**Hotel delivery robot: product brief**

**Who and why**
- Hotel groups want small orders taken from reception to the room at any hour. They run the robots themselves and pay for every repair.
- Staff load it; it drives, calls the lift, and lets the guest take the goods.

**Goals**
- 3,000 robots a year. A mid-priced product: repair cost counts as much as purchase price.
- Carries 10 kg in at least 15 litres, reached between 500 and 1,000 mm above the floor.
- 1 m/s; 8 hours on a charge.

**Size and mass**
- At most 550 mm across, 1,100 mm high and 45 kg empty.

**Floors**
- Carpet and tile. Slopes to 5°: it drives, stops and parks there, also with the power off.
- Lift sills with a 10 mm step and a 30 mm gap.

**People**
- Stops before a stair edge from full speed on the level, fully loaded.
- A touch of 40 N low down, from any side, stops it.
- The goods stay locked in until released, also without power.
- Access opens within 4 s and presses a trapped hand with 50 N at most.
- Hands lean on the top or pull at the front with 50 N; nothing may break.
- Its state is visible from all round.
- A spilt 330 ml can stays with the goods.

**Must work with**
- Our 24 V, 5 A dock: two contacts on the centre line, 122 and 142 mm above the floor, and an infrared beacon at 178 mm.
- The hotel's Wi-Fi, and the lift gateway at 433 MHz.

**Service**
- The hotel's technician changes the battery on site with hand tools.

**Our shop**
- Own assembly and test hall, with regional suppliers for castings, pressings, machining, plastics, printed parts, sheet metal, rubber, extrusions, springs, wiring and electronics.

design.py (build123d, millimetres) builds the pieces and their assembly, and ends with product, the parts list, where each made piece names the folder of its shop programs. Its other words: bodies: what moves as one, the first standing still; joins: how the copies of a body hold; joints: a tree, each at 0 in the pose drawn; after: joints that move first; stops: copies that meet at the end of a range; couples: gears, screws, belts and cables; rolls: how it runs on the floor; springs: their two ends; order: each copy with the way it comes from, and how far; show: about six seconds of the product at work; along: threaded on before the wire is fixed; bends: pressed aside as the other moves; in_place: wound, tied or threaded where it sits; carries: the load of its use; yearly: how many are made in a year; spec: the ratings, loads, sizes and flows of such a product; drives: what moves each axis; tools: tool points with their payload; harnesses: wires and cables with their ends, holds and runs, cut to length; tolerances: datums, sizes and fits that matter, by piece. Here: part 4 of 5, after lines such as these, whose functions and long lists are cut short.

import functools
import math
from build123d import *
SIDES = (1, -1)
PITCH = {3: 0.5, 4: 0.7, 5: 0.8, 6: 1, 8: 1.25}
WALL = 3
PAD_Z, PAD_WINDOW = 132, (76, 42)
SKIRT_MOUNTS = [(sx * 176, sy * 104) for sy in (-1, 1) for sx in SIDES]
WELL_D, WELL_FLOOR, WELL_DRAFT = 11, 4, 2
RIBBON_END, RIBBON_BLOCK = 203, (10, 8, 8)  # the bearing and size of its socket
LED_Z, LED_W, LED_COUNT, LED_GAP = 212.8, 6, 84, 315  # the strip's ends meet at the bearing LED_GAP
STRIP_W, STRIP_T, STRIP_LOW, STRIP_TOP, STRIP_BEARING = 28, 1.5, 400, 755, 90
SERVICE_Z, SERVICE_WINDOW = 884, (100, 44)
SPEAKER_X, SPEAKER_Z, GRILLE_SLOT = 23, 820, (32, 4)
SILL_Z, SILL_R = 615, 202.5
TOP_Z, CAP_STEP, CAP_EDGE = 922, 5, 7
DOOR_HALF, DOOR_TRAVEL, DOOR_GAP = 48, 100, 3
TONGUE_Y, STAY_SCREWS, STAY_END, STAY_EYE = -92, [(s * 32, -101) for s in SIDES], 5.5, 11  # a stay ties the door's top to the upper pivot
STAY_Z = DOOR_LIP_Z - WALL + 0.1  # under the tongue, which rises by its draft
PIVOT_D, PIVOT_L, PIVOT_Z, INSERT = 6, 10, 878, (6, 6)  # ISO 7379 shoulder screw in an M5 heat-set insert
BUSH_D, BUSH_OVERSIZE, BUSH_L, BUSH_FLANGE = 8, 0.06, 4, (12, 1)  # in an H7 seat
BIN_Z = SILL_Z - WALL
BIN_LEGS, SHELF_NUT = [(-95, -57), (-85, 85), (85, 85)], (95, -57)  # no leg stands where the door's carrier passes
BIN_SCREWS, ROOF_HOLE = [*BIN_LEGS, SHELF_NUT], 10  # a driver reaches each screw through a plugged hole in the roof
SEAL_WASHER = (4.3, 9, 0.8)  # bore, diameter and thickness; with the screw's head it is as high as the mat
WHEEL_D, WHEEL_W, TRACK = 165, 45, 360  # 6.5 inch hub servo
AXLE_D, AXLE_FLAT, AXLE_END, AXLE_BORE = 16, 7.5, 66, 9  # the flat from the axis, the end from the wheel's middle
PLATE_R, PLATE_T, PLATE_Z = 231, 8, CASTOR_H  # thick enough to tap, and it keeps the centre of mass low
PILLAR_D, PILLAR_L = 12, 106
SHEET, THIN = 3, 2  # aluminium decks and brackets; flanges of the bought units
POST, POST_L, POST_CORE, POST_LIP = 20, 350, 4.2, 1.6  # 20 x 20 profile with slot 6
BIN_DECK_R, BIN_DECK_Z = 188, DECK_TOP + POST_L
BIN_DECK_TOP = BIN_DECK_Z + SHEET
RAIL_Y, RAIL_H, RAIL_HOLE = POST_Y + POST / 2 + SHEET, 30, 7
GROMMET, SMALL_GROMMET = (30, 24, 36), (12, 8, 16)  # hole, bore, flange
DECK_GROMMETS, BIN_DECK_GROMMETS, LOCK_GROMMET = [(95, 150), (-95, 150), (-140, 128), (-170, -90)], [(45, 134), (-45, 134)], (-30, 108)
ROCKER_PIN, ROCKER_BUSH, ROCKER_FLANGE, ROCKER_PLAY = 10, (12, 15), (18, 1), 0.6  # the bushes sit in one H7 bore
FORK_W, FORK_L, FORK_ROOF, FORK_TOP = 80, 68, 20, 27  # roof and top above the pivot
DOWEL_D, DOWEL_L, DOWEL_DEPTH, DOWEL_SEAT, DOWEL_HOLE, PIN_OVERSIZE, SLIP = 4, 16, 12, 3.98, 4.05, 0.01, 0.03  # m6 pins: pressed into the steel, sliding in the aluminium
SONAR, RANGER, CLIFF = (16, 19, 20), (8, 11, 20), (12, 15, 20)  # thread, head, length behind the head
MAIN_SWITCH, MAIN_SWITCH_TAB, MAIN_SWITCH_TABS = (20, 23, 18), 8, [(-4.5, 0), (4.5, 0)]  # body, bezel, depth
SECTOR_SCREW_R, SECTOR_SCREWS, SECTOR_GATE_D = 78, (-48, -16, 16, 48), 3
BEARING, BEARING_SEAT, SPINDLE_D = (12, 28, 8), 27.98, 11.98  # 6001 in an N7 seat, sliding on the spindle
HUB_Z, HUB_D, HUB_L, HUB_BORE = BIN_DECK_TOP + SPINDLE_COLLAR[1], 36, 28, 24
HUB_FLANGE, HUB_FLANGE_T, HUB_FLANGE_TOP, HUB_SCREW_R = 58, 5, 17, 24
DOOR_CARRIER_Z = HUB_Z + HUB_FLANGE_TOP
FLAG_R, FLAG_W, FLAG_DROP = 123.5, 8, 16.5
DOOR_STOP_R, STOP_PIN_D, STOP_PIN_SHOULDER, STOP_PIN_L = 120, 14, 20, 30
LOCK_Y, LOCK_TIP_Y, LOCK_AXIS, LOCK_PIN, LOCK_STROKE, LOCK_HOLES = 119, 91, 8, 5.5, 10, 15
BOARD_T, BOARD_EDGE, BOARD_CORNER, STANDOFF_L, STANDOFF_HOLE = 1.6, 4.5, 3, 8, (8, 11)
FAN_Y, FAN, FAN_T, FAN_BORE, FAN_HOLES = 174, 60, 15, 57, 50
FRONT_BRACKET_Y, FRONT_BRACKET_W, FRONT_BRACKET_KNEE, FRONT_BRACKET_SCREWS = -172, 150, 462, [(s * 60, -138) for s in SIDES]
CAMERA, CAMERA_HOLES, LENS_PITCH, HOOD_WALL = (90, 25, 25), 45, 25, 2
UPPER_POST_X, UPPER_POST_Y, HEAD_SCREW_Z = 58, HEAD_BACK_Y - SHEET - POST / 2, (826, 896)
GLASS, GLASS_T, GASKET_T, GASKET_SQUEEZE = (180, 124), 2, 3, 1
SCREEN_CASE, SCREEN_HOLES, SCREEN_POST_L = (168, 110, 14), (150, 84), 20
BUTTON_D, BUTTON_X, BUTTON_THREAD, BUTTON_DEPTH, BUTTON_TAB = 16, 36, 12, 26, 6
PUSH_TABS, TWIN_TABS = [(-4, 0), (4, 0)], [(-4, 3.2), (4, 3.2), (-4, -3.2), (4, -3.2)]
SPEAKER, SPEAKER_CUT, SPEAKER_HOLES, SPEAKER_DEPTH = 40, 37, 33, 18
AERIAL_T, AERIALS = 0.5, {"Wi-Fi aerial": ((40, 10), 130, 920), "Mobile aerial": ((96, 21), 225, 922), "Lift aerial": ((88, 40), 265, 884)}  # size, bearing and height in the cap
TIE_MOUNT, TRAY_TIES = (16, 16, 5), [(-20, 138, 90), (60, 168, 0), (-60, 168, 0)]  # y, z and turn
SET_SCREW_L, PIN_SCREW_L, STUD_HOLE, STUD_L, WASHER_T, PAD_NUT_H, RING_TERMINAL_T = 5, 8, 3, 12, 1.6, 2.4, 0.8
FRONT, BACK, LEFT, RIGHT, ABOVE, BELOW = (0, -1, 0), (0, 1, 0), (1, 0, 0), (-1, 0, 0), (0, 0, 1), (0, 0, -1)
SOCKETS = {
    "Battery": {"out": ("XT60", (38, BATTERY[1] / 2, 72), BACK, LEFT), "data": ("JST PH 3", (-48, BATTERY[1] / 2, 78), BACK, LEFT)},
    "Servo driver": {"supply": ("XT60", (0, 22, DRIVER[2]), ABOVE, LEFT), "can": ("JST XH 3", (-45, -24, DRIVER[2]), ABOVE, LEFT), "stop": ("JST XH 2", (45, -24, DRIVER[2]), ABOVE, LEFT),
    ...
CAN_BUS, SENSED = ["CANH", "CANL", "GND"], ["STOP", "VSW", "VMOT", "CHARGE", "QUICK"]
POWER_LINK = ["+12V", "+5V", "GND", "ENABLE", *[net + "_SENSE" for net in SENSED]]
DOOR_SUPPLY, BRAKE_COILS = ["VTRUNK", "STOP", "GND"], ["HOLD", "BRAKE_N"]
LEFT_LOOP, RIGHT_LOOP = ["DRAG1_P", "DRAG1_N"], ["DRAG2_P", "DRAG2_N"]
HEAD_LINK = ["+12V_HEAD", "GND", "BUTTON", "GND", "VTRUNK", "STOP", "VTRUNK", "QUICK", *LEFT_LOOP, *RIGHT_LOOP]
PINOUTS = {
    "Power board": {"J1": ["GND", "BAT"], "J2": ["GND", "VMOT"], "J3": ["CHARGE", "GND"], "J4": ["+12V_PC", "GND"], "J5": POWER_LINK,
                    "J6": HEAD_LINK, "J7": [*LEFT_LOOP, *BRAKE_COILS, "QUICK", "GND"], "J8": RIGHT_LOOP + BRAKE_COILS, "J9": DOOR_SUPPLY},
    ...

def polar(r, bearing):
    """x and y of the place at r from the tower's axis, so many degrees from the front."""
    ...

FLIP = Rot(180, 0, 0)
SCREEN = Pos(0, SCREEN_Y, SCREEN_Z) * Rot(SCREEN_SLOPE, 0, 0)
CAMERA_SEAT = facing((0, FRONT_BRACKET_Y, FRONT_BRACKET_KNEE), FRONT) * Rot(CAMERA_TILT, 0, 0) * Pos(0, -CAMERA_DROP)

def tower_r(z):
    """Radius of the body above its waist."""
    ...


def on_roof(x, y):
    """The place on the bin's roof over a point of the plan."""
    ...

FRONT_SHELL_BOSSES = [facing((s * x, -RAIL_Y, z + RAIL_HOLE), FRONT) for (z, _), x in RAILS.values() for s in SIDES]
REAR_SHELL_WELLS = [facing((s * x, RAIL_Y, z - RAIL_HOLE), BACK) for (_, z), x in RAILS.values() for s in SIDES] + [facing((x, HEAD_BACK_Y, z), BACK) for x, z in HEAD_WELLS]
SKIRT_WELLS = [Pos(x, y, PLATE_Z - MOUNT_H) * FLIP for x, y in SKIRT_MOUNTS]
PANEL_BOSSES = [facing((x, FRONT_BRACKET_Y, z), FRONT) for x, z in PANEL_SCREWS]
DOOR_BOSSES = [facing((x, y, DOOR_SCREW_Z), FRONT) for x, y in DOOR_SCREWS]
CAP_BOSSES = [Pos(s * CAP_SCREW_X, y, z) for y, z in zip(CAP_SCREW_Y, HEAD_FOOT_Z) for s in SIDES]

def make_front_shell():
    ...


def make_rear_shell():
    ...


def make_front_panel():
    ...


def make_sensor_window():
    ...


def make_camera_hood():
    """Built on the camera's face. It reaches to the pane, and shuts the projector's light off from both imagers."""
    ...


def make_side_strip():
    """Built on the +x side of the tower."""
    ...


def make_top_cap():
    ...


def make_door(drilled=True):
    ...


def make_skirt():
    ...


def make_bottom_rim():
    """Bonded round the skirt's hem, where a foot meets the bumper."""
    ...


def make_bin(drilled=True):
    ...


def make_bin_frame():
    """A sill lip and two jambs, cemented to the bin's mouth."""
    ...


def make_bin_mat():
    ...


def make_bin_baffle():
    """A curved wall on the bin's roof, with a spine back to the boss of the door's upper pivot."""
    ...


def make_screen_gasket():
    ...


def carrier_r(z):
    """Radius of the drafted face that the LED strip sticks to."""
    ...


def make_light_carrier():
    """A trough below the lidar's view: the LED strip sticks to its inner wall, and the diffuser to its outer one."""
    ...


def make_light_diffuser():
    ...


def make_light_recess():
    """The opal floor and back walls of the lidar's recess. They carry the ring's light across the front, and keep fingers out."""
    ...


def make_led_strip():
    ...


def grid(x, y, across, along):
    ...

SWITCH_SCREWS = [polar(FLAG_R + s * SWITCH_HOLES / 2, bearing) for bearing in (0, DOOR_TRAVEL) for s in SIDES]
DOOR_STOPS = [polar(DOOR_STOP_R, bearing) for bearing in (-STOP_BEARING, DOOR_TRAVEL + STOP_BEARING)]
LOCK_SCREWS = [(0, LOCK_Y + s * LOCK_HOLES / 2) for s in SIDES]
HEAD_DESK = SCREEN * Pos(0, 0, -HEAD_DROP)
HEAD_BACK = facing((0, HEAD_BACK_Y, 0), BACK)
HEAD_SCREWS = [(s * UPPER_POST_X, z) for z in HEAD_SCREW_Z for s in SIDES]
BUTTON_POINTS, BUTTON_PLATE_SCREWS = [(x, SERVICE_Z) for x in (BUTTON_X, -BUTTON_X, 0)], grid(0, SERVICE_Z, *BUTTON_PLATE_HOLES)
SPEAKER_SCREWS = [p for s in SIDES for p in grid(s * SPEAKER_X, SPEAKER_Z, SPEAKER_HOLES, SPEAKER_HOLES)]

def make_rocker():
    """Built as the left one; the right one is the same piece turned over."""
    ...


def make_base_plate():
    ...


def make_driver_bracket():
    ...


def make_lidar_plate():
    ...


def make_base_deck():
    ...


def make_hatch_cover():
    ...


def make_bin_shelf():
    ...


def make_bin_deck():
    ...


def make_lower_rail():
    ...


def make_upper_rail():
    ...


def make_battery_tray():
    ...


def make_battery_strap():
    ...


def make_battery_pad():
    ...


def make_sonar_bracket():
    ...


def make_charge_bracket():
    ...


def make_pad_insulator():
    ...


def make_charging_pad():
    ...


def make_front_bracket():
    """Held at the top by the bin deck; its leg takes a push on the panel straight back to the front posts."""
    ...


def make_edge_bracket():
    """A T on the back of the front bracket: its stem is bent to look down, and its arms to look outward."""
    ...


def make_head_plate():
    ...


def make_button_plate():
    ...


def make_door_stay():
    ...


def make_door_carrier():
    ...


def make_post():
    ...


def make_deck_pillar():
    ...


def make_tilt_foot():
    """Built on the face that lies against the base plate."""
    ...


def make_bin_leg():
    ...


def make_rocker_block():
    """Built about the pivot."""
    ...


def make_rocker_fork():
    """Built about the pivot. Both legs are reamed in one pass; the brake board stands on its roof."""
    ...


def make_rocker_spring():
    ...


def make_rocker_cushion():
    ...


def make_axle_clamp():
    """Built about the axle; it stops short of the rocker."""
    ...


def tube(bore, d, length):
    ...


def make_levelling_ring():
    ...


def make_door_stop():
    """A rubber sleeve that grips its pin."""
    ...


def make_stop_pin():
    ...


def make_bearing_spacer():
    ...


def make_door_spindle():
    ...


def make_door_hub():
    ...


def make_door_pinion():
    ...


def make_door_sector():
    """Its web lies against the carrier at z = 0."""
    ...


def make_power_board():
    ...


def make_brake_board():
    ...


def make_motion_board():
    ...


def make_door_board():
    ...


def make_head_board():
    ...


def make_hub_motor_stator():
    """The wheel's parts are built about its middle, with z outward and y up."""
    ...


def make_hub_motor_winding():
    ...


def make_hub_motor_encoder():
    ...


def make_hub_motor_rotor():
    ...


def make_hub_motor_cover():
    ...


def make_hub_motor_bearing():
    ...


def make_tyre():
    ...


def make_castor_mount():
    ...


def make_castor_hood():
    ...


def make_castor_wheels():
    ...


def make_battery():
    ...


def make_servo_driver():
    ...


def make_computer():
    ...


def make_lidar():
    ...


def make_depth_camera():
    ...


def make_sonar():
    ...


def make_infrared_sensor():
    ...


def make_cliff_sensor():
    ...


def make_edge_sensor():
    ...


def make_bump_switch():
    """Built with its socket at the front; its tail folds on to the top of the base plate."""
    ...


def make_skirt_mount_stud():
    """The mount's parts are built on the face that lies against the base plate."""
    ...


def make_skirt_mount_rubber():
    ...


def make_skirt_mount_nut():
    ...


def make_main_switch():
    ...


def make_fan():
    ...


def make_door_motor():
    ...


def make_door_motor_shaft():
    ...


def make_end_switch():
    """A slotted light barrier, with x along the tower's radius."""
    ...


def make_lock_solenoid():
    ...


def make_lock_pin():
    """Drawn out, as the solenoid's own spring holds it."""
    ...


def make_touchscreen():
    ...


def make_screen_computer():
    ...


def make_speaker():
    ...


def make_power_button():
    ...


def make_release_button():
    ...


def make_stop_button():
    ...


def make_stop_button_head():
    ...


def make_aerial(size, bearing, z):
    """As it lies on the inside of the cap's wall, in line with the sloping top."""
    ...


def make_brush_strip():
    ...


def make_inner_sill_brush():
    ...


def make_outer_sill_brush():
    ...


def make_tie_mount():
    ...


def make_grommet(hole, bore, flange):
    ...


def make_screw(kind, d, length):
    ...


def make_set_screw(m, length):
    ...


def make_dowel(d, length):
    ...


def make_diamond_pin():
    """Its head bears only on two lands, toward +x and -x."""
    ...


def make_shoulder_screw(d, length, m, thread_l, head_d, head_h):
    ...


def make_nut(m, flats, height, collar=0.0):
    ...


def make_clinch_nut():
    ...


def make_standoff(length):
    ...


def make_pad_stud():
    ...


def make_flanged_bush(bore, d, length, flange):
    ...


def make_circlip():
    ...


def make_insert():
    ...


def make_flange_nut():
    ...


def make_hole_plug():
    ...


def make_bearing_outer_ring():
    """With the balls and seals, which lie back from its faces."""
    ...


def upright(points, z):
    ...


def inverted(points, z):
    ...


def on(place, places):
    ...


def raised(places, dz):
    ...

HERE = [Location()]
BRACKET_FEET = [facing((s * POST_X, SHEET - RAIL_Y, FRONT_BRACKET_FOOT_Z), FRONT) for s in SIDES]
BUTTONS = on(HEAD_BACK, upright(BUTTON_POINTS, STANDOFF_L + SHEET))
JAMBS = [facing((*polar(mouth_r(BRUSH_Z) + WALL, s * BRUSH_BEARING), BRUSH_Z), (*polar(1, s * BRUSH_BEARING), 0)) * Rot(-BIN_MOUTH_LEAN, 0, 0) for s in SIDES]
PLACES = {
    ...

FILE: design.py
    "End switch": [Pos(*polar(FLAG_R, bearing), BIN_DECK_TOP) * Rot(0, 0, bearing - 90) for bearing in (0, DOOR_TRAVEL)],
    "End switch screw": upright(SWITCH_SCREWS, BIN_DECK_TOP + 3),
    "Stop pin": upright(DOOR_STOPS, BIN_DECK_TOP),
    "Stop pin screw": inverted(DOOR_STOPS, BIN_DECK_Z),
    "Door stop": upright(DOOR_STOPS, BIN_DECK_TOP + STOP_PIN_SHOULDER),
    "Lock solenoid": [Pos(0, LOCK_Y, BIN_DECK_TOP)],
    "Lock pin": [Pos(0, LOCK_Y, BIN_DECK_TOP)],
    "Lock screw": inverted(LOCK_SCREWS, BIN_DECK_Z),
    "Door hub": [Pos(0, 0, HUB_Z)],
    **{name: [Pos(0, 0, HUB_Z), Pos(0, 0, HUB_Z + HUB_L - BEARING[2])] for name in ("Bearing inner ring", "Bearing outer ring")},
    "Bearing spacer": [Pos(0, 0, HUB_Z + BEARING[2])],
    "Circlip": [Pos(0, 0, HUB_Z + HUB_L + 0.05)],
    "Door carrier": [Pos(0, 0, DOOR_CARRIER_Z)],
    "Hub screw": upright([polar(HUB_SCREW_R, 45 + 90 * k) for k in range(4)], DOOR_CARRIER_Z + SHEET),
    "Door sector": [Pos(0, 0, DOOR_CARRIER_Z)],
    "Sector screw": upright([polar(SECTOR_SCREW_R, bearing) for bearing in SECTOR_SCREWS], DOOR_CARRIER_Z + SHEET),
    "Door screw": raised([p * FLIP for p in DOOR_BOSSES], SHEET),
    "Door stay": [Pos(0, 0, STAY_Z - SHEET)],
    "Stay screw": upright(STAY_SCREWS, STAY_Z + WALL),
    "Pivot bush": inverted([(0, 0)], STAY_Z - SHEET),
    "Pivot screw": [Pos(0, 0, PIVOT_Z)],
    "Pivot insert": [Pos(0, 0, PIVOT_Z)],
    "Bin leg": upright(BIN_LEGS, BIN_DECK_TOP),
    "Bin shelf": [Pos(0, 0, BIN_Z - SHEET)],
    "Shelf screw": [Pos(0, 0, BIN_Z)],
    "Bin screw": inverted(BIN_LEGS, BIN_DECK_Z) + upright(BIN_SCREWS, SILL_Z + SEAL_WASHER[2]),
    "Sealing washer": upright(BIN_SCREWS, SILL_Z),
    "Hole plug": [on_roof(x, y) for x, y in BIN_SCREWS],
    "Bin mat": [Pos(0, 0, SILL_Z)],
    "Brush strip": JAMBS,
    "Front bracket screw": inverted(FRONT_BRACKET_SCREWS, BIN_DECK_Z - SHEET),
    "Bracket foot screw": raised(BRACKET_FEET, SHEET),
    "Depth camera": [CAMERA_SEAT],
    "Camera hood": raised([CAMERA_SEAT], CAMERA[2]),
    "Camera screw": on(CAMERA_SEAT, inverted([(s * CAMERA_HOLES / 2, 0) for s in SIDES], -SHEET)),
    "Panel screw": raised([p * FLIP for p in PANEL_BOSSES], SHEET),
    "Screen gasket": raised([SCREEN], -WALL - GASKET_T),
    "Touchscreen": raised([HEAD_DESK], SCREEN_POST_L + SCREEN_CASE[2]),
    "Screen computer": raised([HEAD_DESK], SCREEN_POST_L + SCREEN_CASE[2]),
    "Screen standoff": on(HEAD_DESK, inverted(grid(0, 0, *SCREEN_HOLES), SCREEN_POST_L)),
    "Screen screw": on(HEAD_DESK, inverted(grid(0, 0, *SCREEN_HOLES), -SHEET)),
    "Speaker": on(HEAD_BACK, upright([(s * SPEAKER_X, SPEAKER_Z) for s in (-1, 1)], 0)),
    "Speaker screw": on(HEAD_BACK, upright(SPEAKER_SCREWS, THIN)),
    "Button plate": [HEAD_BACK * Pos(0, SERVICE_Z, STANDOFF_L)],
    "Button plate screw": on(HEAD_BACK, upright(BUTTON_PLATE_SCREWS, STANDOFF_L + SHEET)),
    "Power button": BUTTONS[:1],
    "Release button": BUTTONS[1:2],
    "Stop button": BUTTONS[2:],
    "Stop button head": BUTTONS[2:],
    "Button nut": raised([p * FLIP for p in BUTTONS], SHEET),
    "Cap screw": raised([p * FLIP for p in CAP_BOSSES], SHEET),
    "Head plate screw": on(HEAD_BACK, upright(HEAD_SCREWS, 0)),
    **{name: HERE for name in ("Door", "Bin", "Front bracket", "Front panel", "Sensor window", "Head plate", "Top cap", "Skirt", "Bottom rim", "Front shell", "Rear shell")},
    **{name: HERE for name in ("Bin frame", "Bin baffle", "Inner sill brush", "Outer sill brush", *AERIALS)},
    "Bump switch": [Rot(0, 0, RIBBON_END)],
    **{name: inverted(SKIRT_MOUNTS, PLATE_Z) for name in ("Skirt mount stud", "Skirt mount rubber", "Skirt mount nut")},
    "Skirt screw": raised(SKIRT_WELLS, WELL_FLOOR),
    "Front shell screw": raised([p * FLIP for p in FRONT_SHELL_BOSSES], SHEET),
    "Rear shell screw": raised(REAR_SHELL_WELLS, WELL_FLOOR),
    "Side strip": [Rot(0, 0, s * STRIP_BEARING - 90) for s in SIDES],
}

# Machine screws, standoffs and the set screw carry a dry locking patch; a liquid locker would crack the ABS.
SCREW_SIZES = {
    ("ISO4762", 6, 12): ["Spindle screw"],
    ("ISO4762", 5, 35): ["Clamp screw"],
    ("ISO4762", 5, 16): ["Pillar screw", "Block screw", "Fork screw", "Tilt foot screw"],
    ("ISO4762", 5, 12): ["Deck screw", "Post screw", "Stop pin screw"],
    ("ISO7380", 5, 12): ["Castor screw"],
    ("ISO7380", 4, 30): ["Rail screw", "Head plate screw", "Bracket foot screw"],
    ("ISO7380", 4, 20): ["Fan screw"],
    ("ISO7380", 4, 12): ["Bin screw"],
    ("ISO7380", 4, 10): ["Hatch screw", "Front bracket screw", "Rear shell screw"],
    ("ISO7380", 4, 8): ["Skirt screw", "Strap screw", "Driver bracket screw", "Driver screw", "Port bracket screw", "Hub screw", "Computer screw"],
    ("ISO10642", 4, 10): ["Shelf screw"],
    ("ISO7045", 3, 12): ["Levelling screw"],
    ("ISO7045", 3, 8): ["Insulator screw", "Lidar screw", "Screen screw", "Button plate screw"],
    ("ISO7045", 3, 6): ["Board screw", "Light carrier screw", "Door motor screw", "Stay screw", "End switch screw", "Lock screw", "Camera screw", "Speaker screw", "Edge bracket screw"],
    ("TAPPING", 4.2, 13): ["Door screw", "Panel screw", "Cap screw", "Front shell screw"],
    ("TAPPING", 2.9, 9.5): ["Sector screw"],
}
SCREWS = {name: size for size, names in SCREW_SIZES.items() for name in names}


def placed(name, piece=None):
    """The copies of a piece; a screw is made to its listed size."""
    piece = piece or make_screw(*SCREWS[name])
    return [place * piece for place in PLACES[name]]


if __name__ == "__main__":
    assembly = Compound(children=[
        *placed("Top cap", make_top_cap()),  # Top cap
        *placed("Front shell", make_front_shell()),  # Front shell
        *placed("Rear shell", make_rear_shell()),  # Rear shell
        *placed("Front panel", make_front_panel()),  # Front panel
        *placed("Skirt", make_skirt()),  # Skirt
        *placed("Door", make_door()),  # Door
        *placed("Sensor window", make_sensor_window()),  # Sensor window
        *placed("Side strip", make_side_strip()),  # Side strip
        *placed("Light diffuser", make_light_diffuser()),  # Light diffuser
        *placed("Light recess", make_light_recess()),  # Light recess
        *placed("Light carrier", make_light_carrier()),  # Light carrier
        *placed("Bottom rim", make_bottom_rim()),  # Bottom rim
        *placed("Bin", make_bin()),  # Bin
        *placed("Bin frame", make_bin_frame()),  # Bin frame
        *placed("Bin baffle", make_bin_baffle()),  # Bin baffle
        *placed("Bin mat", make_bin_mat()),  # Bin mat
        *placed("Camera hood", make_camera_hood()),  # Camera hood
        *placed("Screen gasket", make_screen_gasket()),  # Screen gasket
        *placed("Battery pad", make_battery_pad()),  # Battery pad
        *placed("Base plate", make_base_plate()),  # Base plate
        *placed("Rocker", make_rocker()),  # Rocker
        *placed("Driver bracket", make_driver_bracket()),  # Driver bracket
        *placed("Battery tray", make_battery_tray()),  # Battery tray
        *placed("Battery strap", make_battery_strap()),  # Battery strap
        *placed("Base deck", make_base_deck()),  # Base deck
        *placed("Hatch cover", make_hatch_cover()),  # Hatch cover
        *placed("Lidar plate", make_lidar_plate()),  # Lidar plate
        *placed("Bin deck", make_bin_deck()),  # Bin deck
        *placed("Bin shelf", make_bin_shelf()),  # Bin shelf
        *placed("Lower rail", make_lower_rail()),  # Lower rail
        *placed("Upper rail", make_upper_rail()),  # Upper rail
        *placed("Sonar bracket", make_sonar_bracket()),  # Sonar bracket
        *placed("Charge bracket", make_charge_bracket()),  # Charge bracket
        *placed("Front bracket", make_front_bracket()),  # Front bracket
        *placed("Edge bracket", make_edge_bracket()),  # Edge bracket
        *placed("Head plate", make_head_plate()),  # Head plate
        *placed("Button plate", make_button_plate()),  # Button plate
        *placed("Door carrier", make_door_carrier()),  # Door carrier
        *placed("Door stay", make_door_stay()),  # Door stay
        *placed("Post", make_post()),  # Post
        *placed("Axle clamp", make_axle_clamp()),  # Axle clamp
        *placed("Rocker block", make_rocker_block()),  # Rocker block
        *placed("Rocker fork", make_rocker_fork()),  # Rocker fork
        *placed("Deck pillar", make_deck_pillar()),  # Deck pillar
        *placed("Tilt foot", make_tilt_foot()),  # Tilt foot
        *placed("Bin leg", make_bin_leg()),  # Bin leg
        *placed("Stop pin", make_stop_pin()),  # Stop pin
        *placed("Door hub", make_door_hub()),  # Door hub
        *placed("Bearing spacer", make_bearing_spacer()),  # Bearing spacer
        *placed("Door spindle", make_door_spindle()),  # Door spindle
        *placed("Rocker cushion", make_rocker_cushion()),  # Rocker cushion
        *placed("Rocker spring", make_rocker_spring()),  # Rocker spring
        *placed("Levelling ring", make_levelling_ring()),  # Levelling ring
        *placed("Door stop", make_door_stop()),  # Door stop
        *placed("Door pinion", make_door_pinion()),  # Door pinion
        *placed("Door sector", make_door_sector()),  # Door sector
        *placed("Pad insulator", make_pad_insulator()),  # Pad insulator
        *placed("Charging pad", make_charging_pad()),  # Charging pad
        *placed("Power board", make_power_board()),  # Power board
        *placed("Brake board", make_brake_board()),  # Brake board
        *placed("Motion board", make_motion_board()),  # Motion board
        *placed("Door board", make_door_board()),  # Door board
        *placed("Head board", make_head_board()),  # Head board
        *placed("Hub motor stator", make_hub_motor_stator()),  # Hub motor stator
        *placed("Hub motor winding", make_hub_motor_winding()),  # Hub motor winding
        *placed("Hub motor encoder", make_hub_motor_encoder()),  # Hub motor encoder
        *placed("Hub motor rotor", make_hub_motor_rotor()),  # Hub motor rotor
        *placed("Hub motor cover", make_hub_motor_cover()),  # Hub motor cover
        *placed("Hub motor bearing", make_hub_motor_bearing()),  # Hub motor bearing
        *placed("Tyre", make_tyre()),  # Tyre
        *placed("Castor mount", make_castor_mount()),  # Castor mount
        *placed("Castor hood", make_castor_hood()),  # Castor hood
        *placed("Castor wheels", make_castor_wheels()),  # Castor wheels
        *placed("Battery", make_battery()),  # Battery
        *placed("Servo driver", make_servo_driver()),  # Servo driver
        *placed("Computer", make_computer()),  # Computer
        *placed("Lidar", make_lidar()),  # Lidar
        *placed("Depth camera", make_depth_camera()),  # Depth camera
        *placed("Sonar", make_sonar()),  # Sonar
        *placed("Infrared sensor", make_infrared_sensor()),  # Infrared sensor
        *placed("Cliff sensor", make_cliff_sensor()),  # Cliff sensor
        *placed("Edge sensor", make_edge_sensor()),  # Edge sensor
        *placed("Bump switch", make_bump_switch()),  # Bump switch
        *placed("Skirt mount stud", make_skirt_mount_stud()),  # Skirt mount stud
        *placed("Skirt mount rubber", make_skirt_mount_rubber()),  # Skirt mount rubber
        *placed("Skirt mount nut", make_skirt_mount_nut()),  # Skirt mount nut
        *placed("Main switch", make_main_switch()),  # Main switch
        *placed("Fan", make_fan()),  # Fan
        *placed("LED strip", make_led_strip()),  # LED strip
        *placed("Door motor", make_door_motor()),  # Door motor
        *placed("Door motor shaft", make_door_motor_shaft()),  # Door motor shaft
        *placed("End switch", make_end_switch()),  # End switch
        *placed("Lock solenoid", make_lock_solenoid()),  # Lock solenoid
        *placed("Lock pin", make_lock_pin()),  # Lock pin
        *placed("Touchscreen", make_touchscreen()),  # Touchscreen
        *placed("Screen computer", make_screen_computer()),  # Screen computer
        *placed("Speaker", make_speaker()),  # Speaker

        *placed("Wi-Fi aerial", make_aerial(*AERIALS["Wi-Fi aerial"])),  # Wi-Fi aerial
        *placed("Mobile aerial", make_aerial(*AERIALS["Mobile aerial"])),  # Mobile aerial
        *placed("Lift aerial", make_aerial(*AERIALS["Lift aerial"])),  # Lift aerial
        *placed("Power button", make_power_button()),  # Power button
        *placed("Release button", make_release_button()),  # Release button
        *placed("Stop button", make_stop_button()),  # Stop button
        *placed("Stop button head", make_stop_button_head()),  # Stop button head
        *placed("Button nut", make_nut(BUTTON_D, 18, 3)),  # Button nut
        *placed("Sonar nut", make_nut(SONAR[0], 18, 3)),  # Sonar nut
        *placed("Cliff sensor nut", make_nut(CLIFF[0], 14, 3)),  # Cliff sensor nut
        *placed("Edge sensor nut", make_nut(CLIFF[0], 14, 3)),  # Edge sensor nut
        *placed("Brush strip", make_brush_strip()),  # Brush strip
        *placed("Inner sill brush", make_inner_sill_brush()),  # Inner sill brush
        *placed("Outer sill brush", make_outer_sill_brush()),  # Outer sill brush
        *placed("Hole plug", make_hole_plug()),  # Hole plug
        *placed("Grommet", make_grommet(*GROMMET)),  # Grommet
        *placed("Small grommet", make_grommet(*SMALL_GROMMET)),  # Small grommet
        *placed("Tie mount", make_tie_mount()),  # Tie mount
        *placed("Pivot bush", make_flanged_bush(PIVOT_D, BUSH_D, BUSH_L, BUSH_FLANGE)),  # Pivot bush
        *placed("Pivot screw", make_shoulder_screw(PIVOT_D, PIVOT_L, 5, 9.5, 10, 4.5)),  # Pivot screw
        *placed("Pivot insert", make_insert()),  # Pivot insert
        *placed("Rocker bush", make_flanged_bush(ROCKER_PIN, *ROCKER_BUSH, ROCKER_FLANGE)),  # Rocker bush
        *placed("Rocker pin", make_dowel(ROCKER_PIN, FORK_W)),  # Rocker pin
        *placed("Dowel", make_dowel(DOWEL_D, DOWEL_L)),  # Dowel
        *placed("Diamond pin", make_diamond_pin()),  # Diamond pin
        *placed("Board standoff", make_standoff(STANDOFF_L)),  # Board standoff
        *placed("Screen standoff", make_standoff(SCREEN_POST_L)),  # Screen standoff
        *placed("Post nut", make_flange_nut()),  # Post nut
        *placed("Circlip", make_circlip()),  # Circlip
        *placed("Spindle washer", tube(6.4, 18, WASHER_T)),  # Spindle washer
        *placed("Sealing washer", tube(*SEAL_WASHER)),  # Sealing washer
        *placed("Bearing inner ring", tube(BEARING[0], 17.1, BEARING[2])),  # Bearing inner ring
        *placed("Bearing outer ring", make_bearing_outer_ring()),  # Bearing outer ring
        *placed("Clinch nut", make_clinch_nut()),  # Clinch nut
        *placed("Pad nut", make_nut(3, 5.5, PAD_NUT_H)),  # Pad nut
        *placed("Pad stud", make_pad_stud()),  # Pad stud
        *placed("Infrared sensor nut", make_nut(RANGER[0], 13, 4)),  # Infrared sensor nut
        *placed("Set screw", make_set_screw(3, SET_SCREW_L)),  # Set screw
        *placed("Pin screw", make_set_screw(4, PIN_SCREW_L)),  # Pin screw
        *placed("Clamp screw"),  # Clamp screw
        *placed("Spindle screw"),  # Spindle screw
        *placed("Block screw"),  # Block screw
        *placed("Fork screw"),  # Fork screw
        *placed("Pillar screw"),  # Pillar screw
        *placed("Tilt foot screw"),  # Tilt foot screw
        *placed("Deck screw"),  # Deck screw
        *placed("Post screw"),  # Post screw
        *placed("Stop pin screw"),  # Stop pin screw
        *placed("Castor screw"),  # Castor screw
        *placed("Fan screw"),  # Fan screw
        *placed("Bin screw"),  # Bin screw
        *placed("Computer screw"),  # Computer screw
        *placed("Skirt screw"),  # Skirt screw
        *placed("Hatch screw"),  # Hatch screw
        *placed("Front bracket screw"),  # Front bracket screw
        *placed("Rear shell screw"),  # Rear shell screw
        *placed("Strap screw"),  # Strap screw
        *placed("Driver screw"),  # Driver screw
        *placed("Driver bracket screw"),  # Driver bracket screw
        *placed("Port bracket screw"),  # Port bracket screw
        *placed("Rail screw"),  # Rail screw
        *placed("Bracket foot screw"),  # Bracket foot screw
        *placed("Hub screw"),  # Hub screw
        *placed("Head plate screw"),  # Head plate screw
        *placed("Insulator screw"),  # Insulator screw
        *placed("Lidar screw"),  # Lidar screw
        *placed("Levelling screw"),  # Levelling screw
        *placed("Screen screw"),  # Screen screw
        *placed("Board screw"),  # Board screw
        *placed("Light carrier screw"),  # Light carrier screw
        *placed("Door motor screw"),  # Door motor screw
        *placed("Stay screw"),  # Stay screw
        *placed("Shelf screw"),  # Shelf screw
        *placed("Button plate screw"),  # Button plate screw
        *placed("End switch screw"),  # End switch screw
        *placed("Lock screw"),  # Lock screw
        *placed("Camera screw"),  # Camera screw
        *placed("Edge bracket screw"),  # Edge bracket screw
        *placed("Speaker screw"),  # Speaker screw
        *placed("Door screw"),  # Door screw
        *placed("Panel screw"),  # Panel screw
        *placed("Cap screw"),  # Cap screw
        *placed("Front shell screw"),  # Front shell screw
        *placed("Sector screw"),  # Sector screw
    ])


def copies(name, first=1, last=None):
    return [f"{name}-{n}" for n in range(first, (last or len(PLACES[name])) + 1)]


def place_of(copy):
    name, _, number = copy.rpartition("-")
    return PLACES[name][int(number) - 1]


def spot(copy, point=(0, 0, 0)):
    """A point of a copy, in the robot's frame."""
    return [round(v, 3) for v in (place_of(copy) * Pos(*point)).position]


def heading(copy, way=ABOVE):
    """A direction of a copy, in the robot's frame."""
    return [round(v, 6) for v in (place_of(copy) * Pos(*way)).position - place_of(copy).position]


def put(names, way, travel=40):
    return [{"put": [names] if isinstance(names, str) else names, "from": list(way), "travel": travel}]


def fit(name, first=1, last=None, travel=None, way=ABOVE):
    """Steps that bring copies in along their own z, one step for each direction."""
    steps = {}
    for copy in copies(name, first, last):
        steps.setdefault(tuple(heading(copy, way)), []).append(copy)
    travel = travel or (SCREWS[name][2] + 3 if name in SCREWS else 20)
    return [step for direction, names in steps.items() for step in put(names, direction, travel)]


def group(name, first, steps, way, travel):
    return [{"group": name, "steps": [{"put": [first]}, *steps]}, *put("@" + name, way, travel)]


def made(name, material, finish, **words):
    return {name: {"folder": name.lower().replace(" ", "_"), "material": material, "finish": finish, **words}}


def bought(name, what, material=None, finish=None, grams=None, threads=None, flexible=None):
    entry = {"bought": what, "material": material, "finish": finish, "grams": grams, "threads": threads, "flexible": flexible}
    return {name: {key: value for key, value in entry.items() if value}}


def threads(m, points, z0, z1, male=False, pitch=None):
    return [{"male": male, "d": m, "pitch": pitch or PITCH[m], "from": [x, y, z0], "to": [x, y, z1]} for x, y in points]


def motor_fixed(n):
    return [f"Hub motor {part}-{n}" for part in ("stator", "winding", "encoder")]


def motor_turning(n):
    return [f"Hub motor rotor-{n}", f"Hub motor cover-{n}", f"Tyre-{n}", *copies("Hub motor bearing", 2 * n - 1, 2 * n)]


AXIS = [(0, 0)]
HANDS = [(1, "left"), (2, "right")]
CORNERS = list(enumerate(("front left", "front right", "rear left", "rear right"), 1))
ROCKER_PARTS = {"Rocker": 1, "Dowel": 2, "Diamond pin": 2, "Rocker block": 1, "Block screw": 4, "Rocker bush": 2, "Rocker cushion": 1, "Axle clamp": 1, "Clamp screw": 4, "Castor mount": 1, "Castor screw": 4}
WHITE, BLACK, ZINC = "#f1efe9 paint", "#0b0b0d plastic", "zinc steel"
STEEL, BENDING_ALU, BAR_ALU, PROFILE_ALU = "mild steel S235", "aluminium 5052-H32", "aluminium 6061-T6", "aluminium 6063-T6"
HUB_MOTOR = "6.5 inch brushless hub servo motor, 24 V, 160 W, 8 N m, Hall sensors and 1400-line encoder"
CASTOR = "twin-wheel castor 75, short trail 19, polyurethane treads, short hood, 90 high, plug-on plate 42 x 42, 50 kg"
GEAR_MOTOR = "gear motor 37 mm, 24 V, 60 rpm, 0.5 N m, Hall encoder"
SOLENOID = "solenoid bolt actuator 24 V 5 W, spring return, stroke 10"
PANEL_PC = "7 inch touch panel computer with Wi-Fi and 4G, 12 V 8 W"
STOP = "emergency stop button 16 mm, 30 mm head, twist release, 2 NC, solder tabs"
SKIRT_MOUNT = "rubber buffer mount 10 x 15 M4, stud 10 mm and tapped hole"


def socket(copy, name, **words):
    """A harness's end in a socket of a bought unit."""
    plug, mouth_at, out, row = SOCKETS[copy.rpartition("-")[0]][name]
    return {"on": copy, "by": plug, "at": spot(copy, mouth_at), "out": heading(copy, out), "row": heading(copy, row), **words}


def terminal(copy, by, at, out, row, **words):
    """A harness's end at a place of a copy, in its own coordinates."""
    return {"on": copy, "by": by, "at": spot(copy, at), "out": heading(copy, out), "row": heading(copy, row), **words}


def tabs(copy, points):
    tip = -BUTTON_DEPTH - BUTTON_TAB
    return terminal(copy, "spade 2.8", (*[sum(v) / len(v) for v in zip(*points)], tip), BELOW, LEFT, pins={str(n): spot(copy, (*p, tip)) for n, p in enumerate(points, 1)})


def header(board, ref, number=1, **words):
    return {"board": f"{board} board-{number}", "ref": ref, **words}


def on_mount(number, d, aside=0):
    """A bundle of that diameter, tied to a mount."""
    copy = f"Tie mount-{number}"
    return {"tie": copy, "at": spot(copy, (aside, 0, TIE_MOUNT[2] + d / 2)), "along": heading(copy, FRONT)}


def on_post(number, side, z, d):
    x, y, _ = Vector(spot(f"Post-{number}")) + Vector(side) * (POST + d) / 2
    return {"tie": f"Post-{number}", "at": [x, y, z], "along": ABOVE}


def on_pillar(number, side, z, d):
    x, y, _ = Vector(spot(f"Deck pillar-{number}")) + Vector(side) * (PILLAR_D + d) / 2
    return {"tie": f"Deck pillar-{number}", "at": [x, y, z], "along": ABOVE}


def on_rail(copy, x, d):
    """A bundle that is tied along a rail's inner face."""
    return {"tie": copy, "at": [x, *spot(copy, (0, 0, -d / 2))[1:]], "along": LEFT}


def inline(plug, at, out, mate):
    """One half of a plug pair behind the bin, where the head parts from the body; the body's half is the socket."""
    return {"by": plug, "at": at, "out": out, "row": LEFT, "mates": mate}


def wires(nets, start, end, size, amps, first=1):
    """Wires from pin 'first' onward at the start to pin 1 onward at the end."""
    signal = iter(["yellow", "green", "blue", "white", "orange", "brown", "grey", "violet"])
    colour = lambda net: "black" if net == "GND" else "red" if net[0] in "+V" or net in ("BAT", "CHARGE") else next(signal)
    return [[net, f"{start}.{first + k}", f"{end}.{1 + k}", f"{size} {colour(net)}", amps] for k, net in enumerate(nets) if net]  # amps is the busiest wire's; signals carry less


def sensor_wires(nets, ends):
    """Three pins of the board's plug for each end in turn."""
    return [wire for k, end in enumerate(ends) for wire in wires(nets[3 * k:3 * k + 3], "board", end, "AWG26", 0.05, 3 * k + 1)]


def brake_wires(loop, start):
    return wires([f"{net}>{pin}" for net, pin in zip(loop, BRAKE["J3"])] + BRAKE_COILS, start, "brake", "AWG22", 1.5)


def motor_harness(n, s):
    shaft_x = s * (TRACK / 2 - AXLE_END)
    return {
        "name": f"Wheel motor {n}", "after": BASE_DONE,
        "ends": {"motor": terminal(f"Hub motor stator-{n}", "lead", (0, 0, -AXLE_END), BELOW, LEFT), "phases": header("Brake", "J2", n), "encoder": socket("Servo driver-1", f"encoder {s}", keyed="a label")},
        "holds": {"tie": on_mount(n, 7.5), "tray": on_mount(4 + n, 2.5, s * 7)},
        "runs": [{"via": ["motor", 100, [shaft_x - s * 32, 6, 92], "tie"], "cover": "sleeve"},
                 ["tie", 95, [s * 94, -24, 160], [s * 106, -34, 188], "phases"], ["tie", 60, "tray", 105, [s * 72, -114, 164], [s * 52, -130, 164], "encoder"]],
        "wires": wires(BRAKE["J2"], "motor", "phases", "AWG16 silicone", 7)
        + wires(["+5V", *[f"{name}{n}" for name in ("HALL_U", "HALL_V", "HALL_W", "ENC_A", "ENC_B")], "GND"], "motor", "encoder", "AWG28 flex", 0.05, 4)}


def phase_harness(n, s):
    return {"name": f"Phases {n}", "after": BASE_DONE, "ends": {"driver": socket("Servo driver-1", f"phases {s}"), "board": header("Brake", "J1", n)},
            "runs": [["driver", 125, [s * 58, -150, 176], [s * 96, -118, 188], "board"]], "wires": wires(BRAKE["J1"], "driver", "board", "AWG16 silicone", 7)}


def aerial_harness(name, end, taped, before, behind):
    """The aerial's own lead, taped under the head plate; it is plugged on the bench, with the head upside down."""
    _, bearing, z = AERIALS[name]
    root = terminal(f"{name}-1", "lead", (*polar(tower_r(z) - CAP_STEP - WALL - AERIAL_T, bearing), z), (*polar(-1, bearing), 0), ABOVE)
    tape = {"by": "tape", "on": "Head plate-1", "at": [round(v, 3) for v in (HEAD_DESK * Pos(*taped, -SHEET - 0.6)).position], "along": LEFT}
    return {"name": name, "after": "Cap screw-1", "ends": {"aerial": root, "radio": end}, "holds": {"tape": tape},
            "runs": [["aerial", before, "tape", *behind, "radio"]], "cables": [{"kind": "coax", "d": 1.13, "from": "aerial", "to": "radio"}]}


# Supply rails
#   BAT        24 V                     battery, by "Battery" and the main switch; the pads charge it through a 7 A fuse and two diodes, by "Charging"
#   VMOT       24 V, 14 A, fuse 20 A    relay K1 to the servo driver, by "Drive supply"; 30 A peak; precharged from STOP through 47 ohm
#   VSW        24 V, 3 A, fuse 5 A      behind a soft-start transistor whose gate the power button pulls; feeds the converters; the current is that at 21 V
#   VTRUNK     24 V, 0.8 A, fuse 1.5 A  from VSW to the door board's logic and to the stop button, by "Power trunk" and "Head loom"
#   STOP       24 V, 0.7 A              VTRUNK behind one NC contact of the stop button: door motor, lock, and the coils of K1 and the brake relays
#   QUICK      24 V, 0.01 A             VTRUNK behind the other contact: the driver's quick-stop input, with no capacitor on it
#   +12V_PC    12 V, 2 A, fuse 3 A      converter U1 to the computer with its lidar and camera, by "Computer supply"
#   +12V_HEAD  12 V, 1 A, fuse 1.5 A    converter U2 to the screen computer and head board, by "Power trunk" and "Head loom"
#   +12V       12 V, 0.7 A, fuse 1.5 A  converter U2 to light ring and fan, by "Power link"
#   +5V        5 V, 0.4 A, fuse 1 A     converter U3 to the motion board and range sensors, by "Power link"
# Drivers and inputs
#   hub motors: servo driver, by "Phases 1" and "2", the brake boards and "Wheel motor 1" and "2", which also carry Hall sensors and encoders; orders on CAN by "Front"
#   brake relays: power board, by "Drive stop" and "Drive supply"; without current they part the motors from the driver and short them through a rectifier and the release button
#   stop button: cuts door and lock at once, and trips the driver's quick-stop input by "Drive stop"; K1 and the brake relays drop 0.6 s later; the computers stay on
#   release button: while it is held it opens both shorts, so that the robot can be pushed; it needs no supply
#   sonar, infrared and cliff sensors, bump switch: motion board, by "Front" and "Rear"; edge sensors: by "Edge sensors"; the pack's BMS: on CAN, by "Battery data"
#   fan and light ring: transistors on the motion board, by "Fan" and "Light ring"
#   door motor and encoder: DRV8871 on the door board, by "Door motor"; lock and end switches: door board, by "Lock" and "End switches"
#   lidar and depth camera: computer, by "Lidar" and "Camera"; speakers: PAM8403 on the head board, by "Speakers"
POWER, BRAKE, MOTION, DOOR, HEAD = PINOUTS.values()
BASE_DONE, DECK_DONE, DOOR_DONE, HEAD_BUILT, HEAD_DONE, PANEL_DONE = "Insulator screw-2", "LED strip-1", "Lock screw-1", "Button plate screw-1", "Post screw-9", "Post nut-14"
TRUNK_PLUG, NETWORK_PLUG = [-35, UPPER_POST_Y, 700], [38, UPPER_POST_Y, 690]
HARNESSES = [
    {"name": "Battery", "after": BASE_DONE,
     "ends": {"board": header("Power", "J1"), "pack": socket("Battery-1", "out"),
              "switch": terminal("Main switch-1", "spade 6.3", (0, 0, -MAIN_SWITCH[2] - MAIN_SWITCH_TAB), BELOW, LEFT, pitch=2 * MAIN_SWITCH_TABS[1][0])},
     "holds": {"fork": {"at": [30, 140, 172], "along": [-0.6, 0.8, 0]}},
     "runs": [["pack", 39, "fork", 59, "switch"], ["board", 48, "fork"]],
     "wires": [["GND", "board.1", "pack.1", "AWG12 silicone black", 16], ["PACK", "pack.2", "switch.1", "AWG12 silicone red", 16], ["BAT", "switch.2", "board.2", "AWG12 silicone red", 16]]},
    {"name": "Drive supply", "after": BASE_DONE,
     "ends": {"board": header("Power", "J2", keyed="female, where the battery's is male"), "driver": socket("Servo driver-1", "supply"), "coils": header("Power", "J8"), "brake": header("Brake", "J3", 2)},
     "holds": {"t1": on_mount(4, 9.5), "t2": on_mount(6, 9.5)},
     "runs": [["board", 120, [-48, 128, 160], [-76, 102, 168], "t1", 122, [-80, 6, 160], "t2", 140, [-72, -96, 174], [-46, -110, 182], [-14, -122, 182], "driver"],
              ["coils", 95, [-80, 104, 150], "t1"], ["t2", 65, [-84, -88, 180], "brake"]],
     "wires": wires(POWER["J2"], "board", "driver", "AWG12 silicone", 14) + brake_wires(RIGHT_LOOP, "coils")},
    {"name": "Drive stop", "after": BASE_DONE, "ends": {"board": header("Power", "J7"), "brake": header("Brake", "J3"), "driver": socket("Servo driver-1", "stop")},
     "holds": {"t1": on_mount(3, 5), "t2": on_mount(5, 5)},
     "runs": [["board", 105, [80, 110, 158], "t1", 125, "t2", 150, [70, -116, 176], [44, -140, 174], [42, -168, 168], "driver"], ["t2", 90, [92, -86, 176], [114, -96, 180], "brake"]],
     "wires": brake_wires(LEFT_LOOP, "board") + wires(POWER["J7"][4:], "board", "driver", "AWG24", 0.01, 5)},
    *[harness(n, s) for n, s in enumerate(SIDES, 1) for harness in (motor_harness, phase_harness)],
    {"name": "Charging", "after": BASE_DONE,
     "ends": {"board": header("Power", "J3"), **{pole: terminal(f"Pad nut-{n}", "ring M3", (0, 0, PAD_NUT_H), RIGHT, ABOVE) for pole, n in (("minus", 1), ("plus", 3))}},
     "holds": {"fork": {"at": [14, 200, PAD_Z + 2], "along": [-0.7, 0.7, 0]}},
     "runs": [["board", 45, [34, 182, 136], "fork", 33, "plus"], ["fork", 34, "minus"]],
     "wires": wires(POWER["J3"][:1], "board", "plus", "AWG18 silicone", 5) + wires(POWER["J3"][1:], "board", "minus", "AWG18 silicone", 5, 2)},
    {"name": "Computer supply", "after": DECK_DONE, "ends": {"board": header("Power", "J4"), "computer": socket("Computer-1", "supply")}, "holds": {"tie": on_mount(13, 3)},
     "runs": [["board", 160, [92, 154, 190], [100, 148, 218], "tie", 65, "computer"]], "wires": wires(POWER["J4"], "board", "computer", "AWG22", 2)},
    {"name": "Power link", "after": DECK_DONE, "ends": {"power": header("Power", "J5"), "motion": header("Motion", "J1")}, "holds": {"tie": on_mount(9, 5)},
     "runs": [["power", 170, [-110, 134, 156], [-136, 128, 190], [-142, 120, 220], "tie", 65, [-152, 60, 240], "motion"]], "wires": wires(POWER_LINK, "power", "motion", "AWG24", 0.8)},
    {"name": "Front", "after": DECK_DONE,
     "ends": {"board": header("Motion", "J2"), "driver": socket("Servo driver-1", "can"), "sonar": socket("Sonar-1", "out"), "infrared": socket("Infrared sensor-1", "out"),
              "left cliff": socket("Cliff sensor-1", "out"), "right cliff": socket("Cliff sensor-2", "out")},
     "holds": {"tie": on_mount(7, 6), "right": on_pillar(2, RIGHT, 158, 6), "fork": {"at": [-82, -172, 146], "along": [0.75, -0.6, 0.3]}, "left": on_pillar(5, FRONT, 156, 3),
               "bracket": on_mount(17, 2.5)},
     "runs": [["board", 85, [-112, -40, 244], "tie", 115, [-166, -88, 212], [-162, -110, 186], "right", 100, [-132, -146, 134], "fork"],
              ["fork", 65, [-60, -182, 166], "driver"], ["fork", 105, [-58, -194, 136], [-18, -191, 122], "sonar"], ["fork", 105, [-54, -190, 154], [-14, -186, 160], "infrared"],
              ["fork", 105, [-44, -208, 146], "bracket", 145, [46, -210, 156], [92, -188, 178], "left", 120, [130, -166, 134], [164, -136, 138], "left cliff"], ["right", 60, [-164, -130, 136], "right cliff"]],
     "wires": sensor_wires(MOTION["J2"], ("driver", "sonar", "infrared", "left cliff", "right cliff"))},
    {"name": "Rear", "after": DECK_DONE,
     "ends": {"board": header("Motion", "J4"), "left dock": socket("Infrared sensor-2", "out"), "right dock": socket("Infrared sensor-3", "out"),
              "left cliff": socket("Cliff sensor-3", "out"), "right cliff": socket("Cliff sensor-4", "out"), "bump": socket("Bump switch-1", "out")},
     "holds": {"tie": on_mount(10, 6), "pillar": on_pillar(8, FRONT, 172, 6), "fork": {"at": [-74, 172, 156], "along": LEFT}},
     "runs": [["board", 85, [-172, 40, 242], "tie", 140, [-166, 118, 224], [-146, 134, 212], [-128, 146, 194], "pillar", 45, "fork"],
              ["fork", 150, [-30, 160, 194], [16, 172, 194], "left dock"], ["fork", 75, [-44, 178, 178], "right dock"],
              ["fork", 175, [-30, 184, 158], [40, 200, 156], "left cliff"], ["fork", 70, [-64, 196, 150], "right cliff"],
              ["fork", 80, [-66, 190, 144], [-84, 206, 130], "bump"]],
     "wires": sensor_wires(MOTION["J4"], ("left dock", "right dock", "left cliff", "right cliff", "bump"))},
    {"name": "Battery data", "after": DECK_DONE, "ends": {"board": header("Motion", "J8"), "pack": socket("Battery-1", "data")}, "holds": {"tie": on_mount(8, 2.6, -1.5)},
     "runs": [{"via": ["board", 55, [-106, 38, 234], "tie", 175, [-99, 124, 220], [-95, 142, 205], [-66, 124, 180], "pack"], "cover": "twisted"}], "wires": wires(CAN_BUS, "board", "pack", "AWG26", 0.05)},
    {"name": "Computer link", "after": DECK_DONE, "ends": {"board": header("Motion", "J3"), "computer": socket("Computer-1", "link")},
     "holds": {"t1": on_rail("Lower rail-1", -60, 2.6), "t2": on_rail("Lower rail-1", 60, 2.6)},
     "runs": [{"via": ["board", 130, [-104, -72, 276], "t1", 125, "t2", 90, [92, -94, 262], "computer"], "cover": "twisted"}], "wires": wires(MOTION["J3"], "board", "computer", "AWG26", 0.01)},
    {"name": "Light ring", "after": DECK_DONE,
     "ends": {"board": header("Motion", "J5"), "strip": terminal("LED strip-1", "solder", (*polar(carrier_r(LED_Z), LED_GAP - 0.7), LED_Z), (*polar(-1, LED_GAP), 0), ABOVE, pitch=2)},
     "holds": {"tie": on_mount(11, 3)},
     "runs": [["board", 85, [-152, -66, 240], "tie", 55, [-134, -130, LED_Z], "strip"]], "wires": wires(MOTION["J5"], "board", "strip", "AWG22", 0.5)},
    {"name": "Fan", "after": DECK_DONE, "ends": {"board": header("Motion", "J6"), "fan": terminal("Fan-1", "lead", (-FAN / 2, -14, FAN_T - 2), RIGHT, BACK)},
     "holds": {"t1": on_mount(8, 2.2, 1.5), "t2": on_mount(12, 2.2)},
     "runs": [["board", 70, [-102, 24, 236], "t1", 120, [-86, 128, 214], "t2", 29, "fan"]], "wires": wires(MOTION["J6"], "board", "fan", "AWG26", 0.14)},
    {"name": "Lidar", "after": DECK_DONE, "ends": {"computer": socket("Computer-1", "lidar"), "lidar": socket("Lidar-1", "out")}, "holds": {"tie": on_mount(14, 3)},
     "runs": [{"via": ["computer", 55, "tie", 75, [76, -150, 212], "lidar"], "cover": "twisted"}],
     "wires": wires(["+5V", "LIDAR_TX", "LIDAR_RX", "GND"], "computer", "lidar", "AWG26", 0.4)},
    {"name": "Door motor", "after": DOOR_DONE, "ends": {"board": header("Door", "J3"), "motor": socket("Door motor-1", "out")},
     "runs": [{"via": ["board", 160, [44, 24, 490], [58, -32, 468], "motor"], "cover": "sleeve"}], "wires": wires(DOOR["J3"], "board", "motor", "AWG26", 0.36)},
    {"name": "End switches", "after": DOOR_DONE, "ends": {"board": header("Door", "J4"), "shut": socket("End switch-1", "out"), "open": socket("End switch-2", "out")},
     "holds": {"fork": {"at": [-6, 12, 522], "along": [0.6, -0.8, 0]}, "front": on_mount(15, 2.5), "side": on_mount(16, 2.5)},
     "runs": [["board", 26, "fork", 100, "front", 60, [0, -112, 540], "shut"], ["fork", 90, "side", 65, [112, 18, 536], "open"]],
     "wires": wires(DOOR["J4"][:3], "board", "shut", "AWG26", 0.02) + wires(DOOR["J4"][3:], "board", "open", "AWG26", 0.02, 4)},
    {"name": "Lock", "after": DOOR_DONE, "ends": {"board": header("Door", "J5"), "coil": terminal("Lock solenoid-1", "lead", (-6.5, -8, LOCK_AXIS), RIGHT, BACK)},
     "runs": [["board", 105, [-28, 90, 524], [*LOCK_GROMMET, BIN_DECK_Z], [-22, 111, 569], "coil"]], "wires": wires(DOOR["J5"], "board", "coil", "AWG24", 0.21)},
    {"name": "Signal trunk", "after": DOOR_DONE, "ends": {"board": header("Motion", "J7"), "door": header("Door", "J2")},
     "holds": {"t1": on_post(4, RIGHT, 305, 2.6), "t2": on_post(4, FRONT, 420, 2.6), "t3": on_rail("Upper rail-2", -10, 2.6)},
     "runs": [{"via": ["board", 100, "t1", 125, [-128, 82, 370], "t2", 145, [-90, 82, 460], "t3", 110, [34, 76, 500], "door"], "cover": "twisted"}], "wires": wires(CAN_BUS, "board", "door", "AWG26", 0.05)},
    {"name": "Power trunk", "after": HEAD_DONE, "ends": {"board": header("Power", "J6"), "supply": header("Power", "J9"), "door": header("Door", "J1"),
                                                         "head": inline("Micro-Fit 2x6", TRUNK_PLUG, BELOW, "Head loom.trunk")},
     "holds": {"fork": {"at": [-86, 162, 156], "along": ABOVE}, "t1": on_post(4, LEFT, 305, 8.5), "t2": on_post(4, LEFT, 440, 8.5), "t3": on_post(6, LEFT, 625, 7.5)},
     "runs": [{"via": ["board", 40, "fork", 175, [-94, 152, 204], [-100, 126, 250], "t1", 140, "t2", 225, [-84, 98, 498], [-45, 134, 555], "t3", 75, "head"], "cover": "braid"},
              ["supply", 43, "fork"], ["t2", 130, [-70, 72, 492], "door"]],
     "wires": wires(HEAD_LINK, "board", "head", "AWG22", 1.5) + wires(DOOR_SUPPLY, "supply", "door", "AWG22", 0.7)},
    {"name": "Network", "after": HEAD_DONE, "ends": {"computer": socket("Computer-1", "net"), "head": inline("RJ45", NETWORK_PLUG, BELOW, "Head network.trunk")},
     "holds": {"t1": on_post(3, LEFT, 312, 5), "t2": on_post(3, FRONT, 420, 5)},
     "runs": [["computer", 135, [168, 120, 246], [136, 100, 280], "t1", 112, "t2", 285, [88, 88, 494], [45, 134, 555], "head"]], "cables": [{"kind": "Cat6", "d": 4.5, "from": "computer", "to": "head"}]},
    {"name": "Camera", "after": PANEL_DONE, "ends": {"computer": socket("Computer-1", "camera"), "camera": socket("Depth camera-1", "out")},
     "holds": {"tie": on_post(1, BACK, 340, 4.5)},
     "runs": [["computer", 160, [152, -122, 240], [134, -86, 280], "tie", 255, [112, -64, 400], [60, -80, 452], [8, -104, 460], "camera"]],
     "cables": [{"kind": "USB cable", "d": 4, "from": "computer", "to": "camera", "amps": 0.4}]},
    {"name": "Edge sensors", "after": PANEL_DONE, "ends": {"board": header("Motion", "J9"), **{hand: socket(f"Edge sensor-{n}", "out") for n, hand in HANDS}},
     "holds": {"t1": on_post(2, RIGHT, 320, 4), "t2": on_post(2, RIGHT, 450, 4), "rail": {"tie": "Upper rail-1", "at": [-56, -RAIL_Y - 2, 520], "along": LEFT}},
     "runs": [["board", 135, [-154, -56, 272], "t1", 135, "t2"], {"via": ["t2", 125, [-122, -118, 488], [-94, -122, 514], "rail"], "cover": "braid"},
              ["rail", 60, [-26, -116, 522], "right"], ["rail", 95, [2, -116, 524], "left"]],
     "wires": sensor_wires(MOTION["J9"], ("left", "right"))},
    {"name": "Head loom", "after": HEAD_BUILT,
     "ends": {"trunk": inline("Micro-Fit 2x6", TRUNK_PLUG, ABOVE, "Power trunk.head"), "screen": socket("Screen computer-1", "supply"),
              "power": tabs("Power button-1", PUSH_TABS), "stop": tabs("Stop button-1", TWIN_TABS), "release": tabs("Release button-1", TWIN_TABS)},
     "holds": {"tie": on_post(6, LEFT, 770, 7.5), "fork": {"at": [-44, 134, 856], "along": [0, -0.5, 0.85]}},
     "runs": [{"via": ["trunk", 65, "tie", 95, "fork"], "cover": "braid"}, ["fork", 95, "screen"], ["fork", 45, [-40, 126, 876], "power"], ["fork", 125, [-20, 110, 866], [26, 114, 876], "release"],
              ["fork", 95, [-34, 114, 878], [-8, 116, 884], "stop"]],
     "wires": [wire for end, first, last, amps in (("screen", 1, 2, 1), ("power", 3, 4, 0.01), ("stop", 5, 8, 0.7), ("release", 9, 12, 1.5))
               for wire in wires(HEAD_LINK[first - 1:last], "trunk", end, "AWG22", amps, first)]},
    {"name": "Head network", "after": HEAD_BUILT, "ends": {"trunk": inline("RJ45", NETWORK_PLUG, ABOVE, "Network.head"), "screen": socket("Screen computer-1", "net")},
     "holds": {"tie": on_post(5, RIGHT, 760, 5)},
     "runs": [["trunk", 49, "tie", 175, [46, 144, 830], "screen"]], "cables": [{"kind": "Cat6", "d": 4.5, "from": "trunk", "to": "screen"}]},
    {"name": "Head link", "after": "Screen screw-1", "ends": {"board": header("Head", "J1"), "screen": socket("Screen computer-1", "board")},
     "runs": [["board", 105, [0, 110, 882], "screen"]], "wires": wires(HEAD["J1"], "board", "screen", "AWG26", 0.6)},
    {"name": "Speakers", "after": "Screen screw-1",
     "ends": {"board": header("Head", "J2"), **{hand: terminal(f"Speaker-{n}", "lead", (0, 0, -SPEAKER_DEPTH), BELOW, LEFT) for n, hand in HANDS}},
     "holds": {"fork": {"at": [-4, 132, 854], "along": [0.2, 0.5, -0.85]}},
     "runs": [["board", 90, [-24, 92, 868], "fork", 60, [16, 142, 824], "left"], ["fork", 60, [-16, 142, 824], "right"]],
     "wires": wires(HEAD["J2"][:2], "board", "left", "AWG26", 0.5) + wires(HEAD["J2"][2:], "board", "right", "AWG26", 0.5, 3)},
    aerial_harness("Wi-Fi aerial", socket("Screen computer-1", "wifi", exit=heading("Screen computer-1", FRONT)), (70, 2), 95, [75, [38, 102, 918]]),
    aerial_harness("Mobile aerial", socket("Screen computer-1", "mobile", exit=heading("Screen computer-1", FRONT)), (-70, 2), 95, [75, [-38, 102, 918]]),
    aerial_harness("Lift aerial", header("Head", "J3", exit=heading("Head board-1", BACK)), (-60, -60), 145, [125, [10, 32, 898]]),
]


product = {
    "name": "Hotel delivery robot",
    "yearly": 3000,
    "pieces": {
        **made("Top cap", "ABS", WHITE),
        **made("Front shell", "ABS", WHITE),
        **made("Rear shell", "ABS", WHITE),
        **made("Front panel", "ABS", WHITE),
        **made("Skirt", "PC-ABS", WHITE),
        **made("Door", "PC", BLACK),
        **made("Sensor window", "acrylic", BLACK),  # a dark grade that lets infrared through
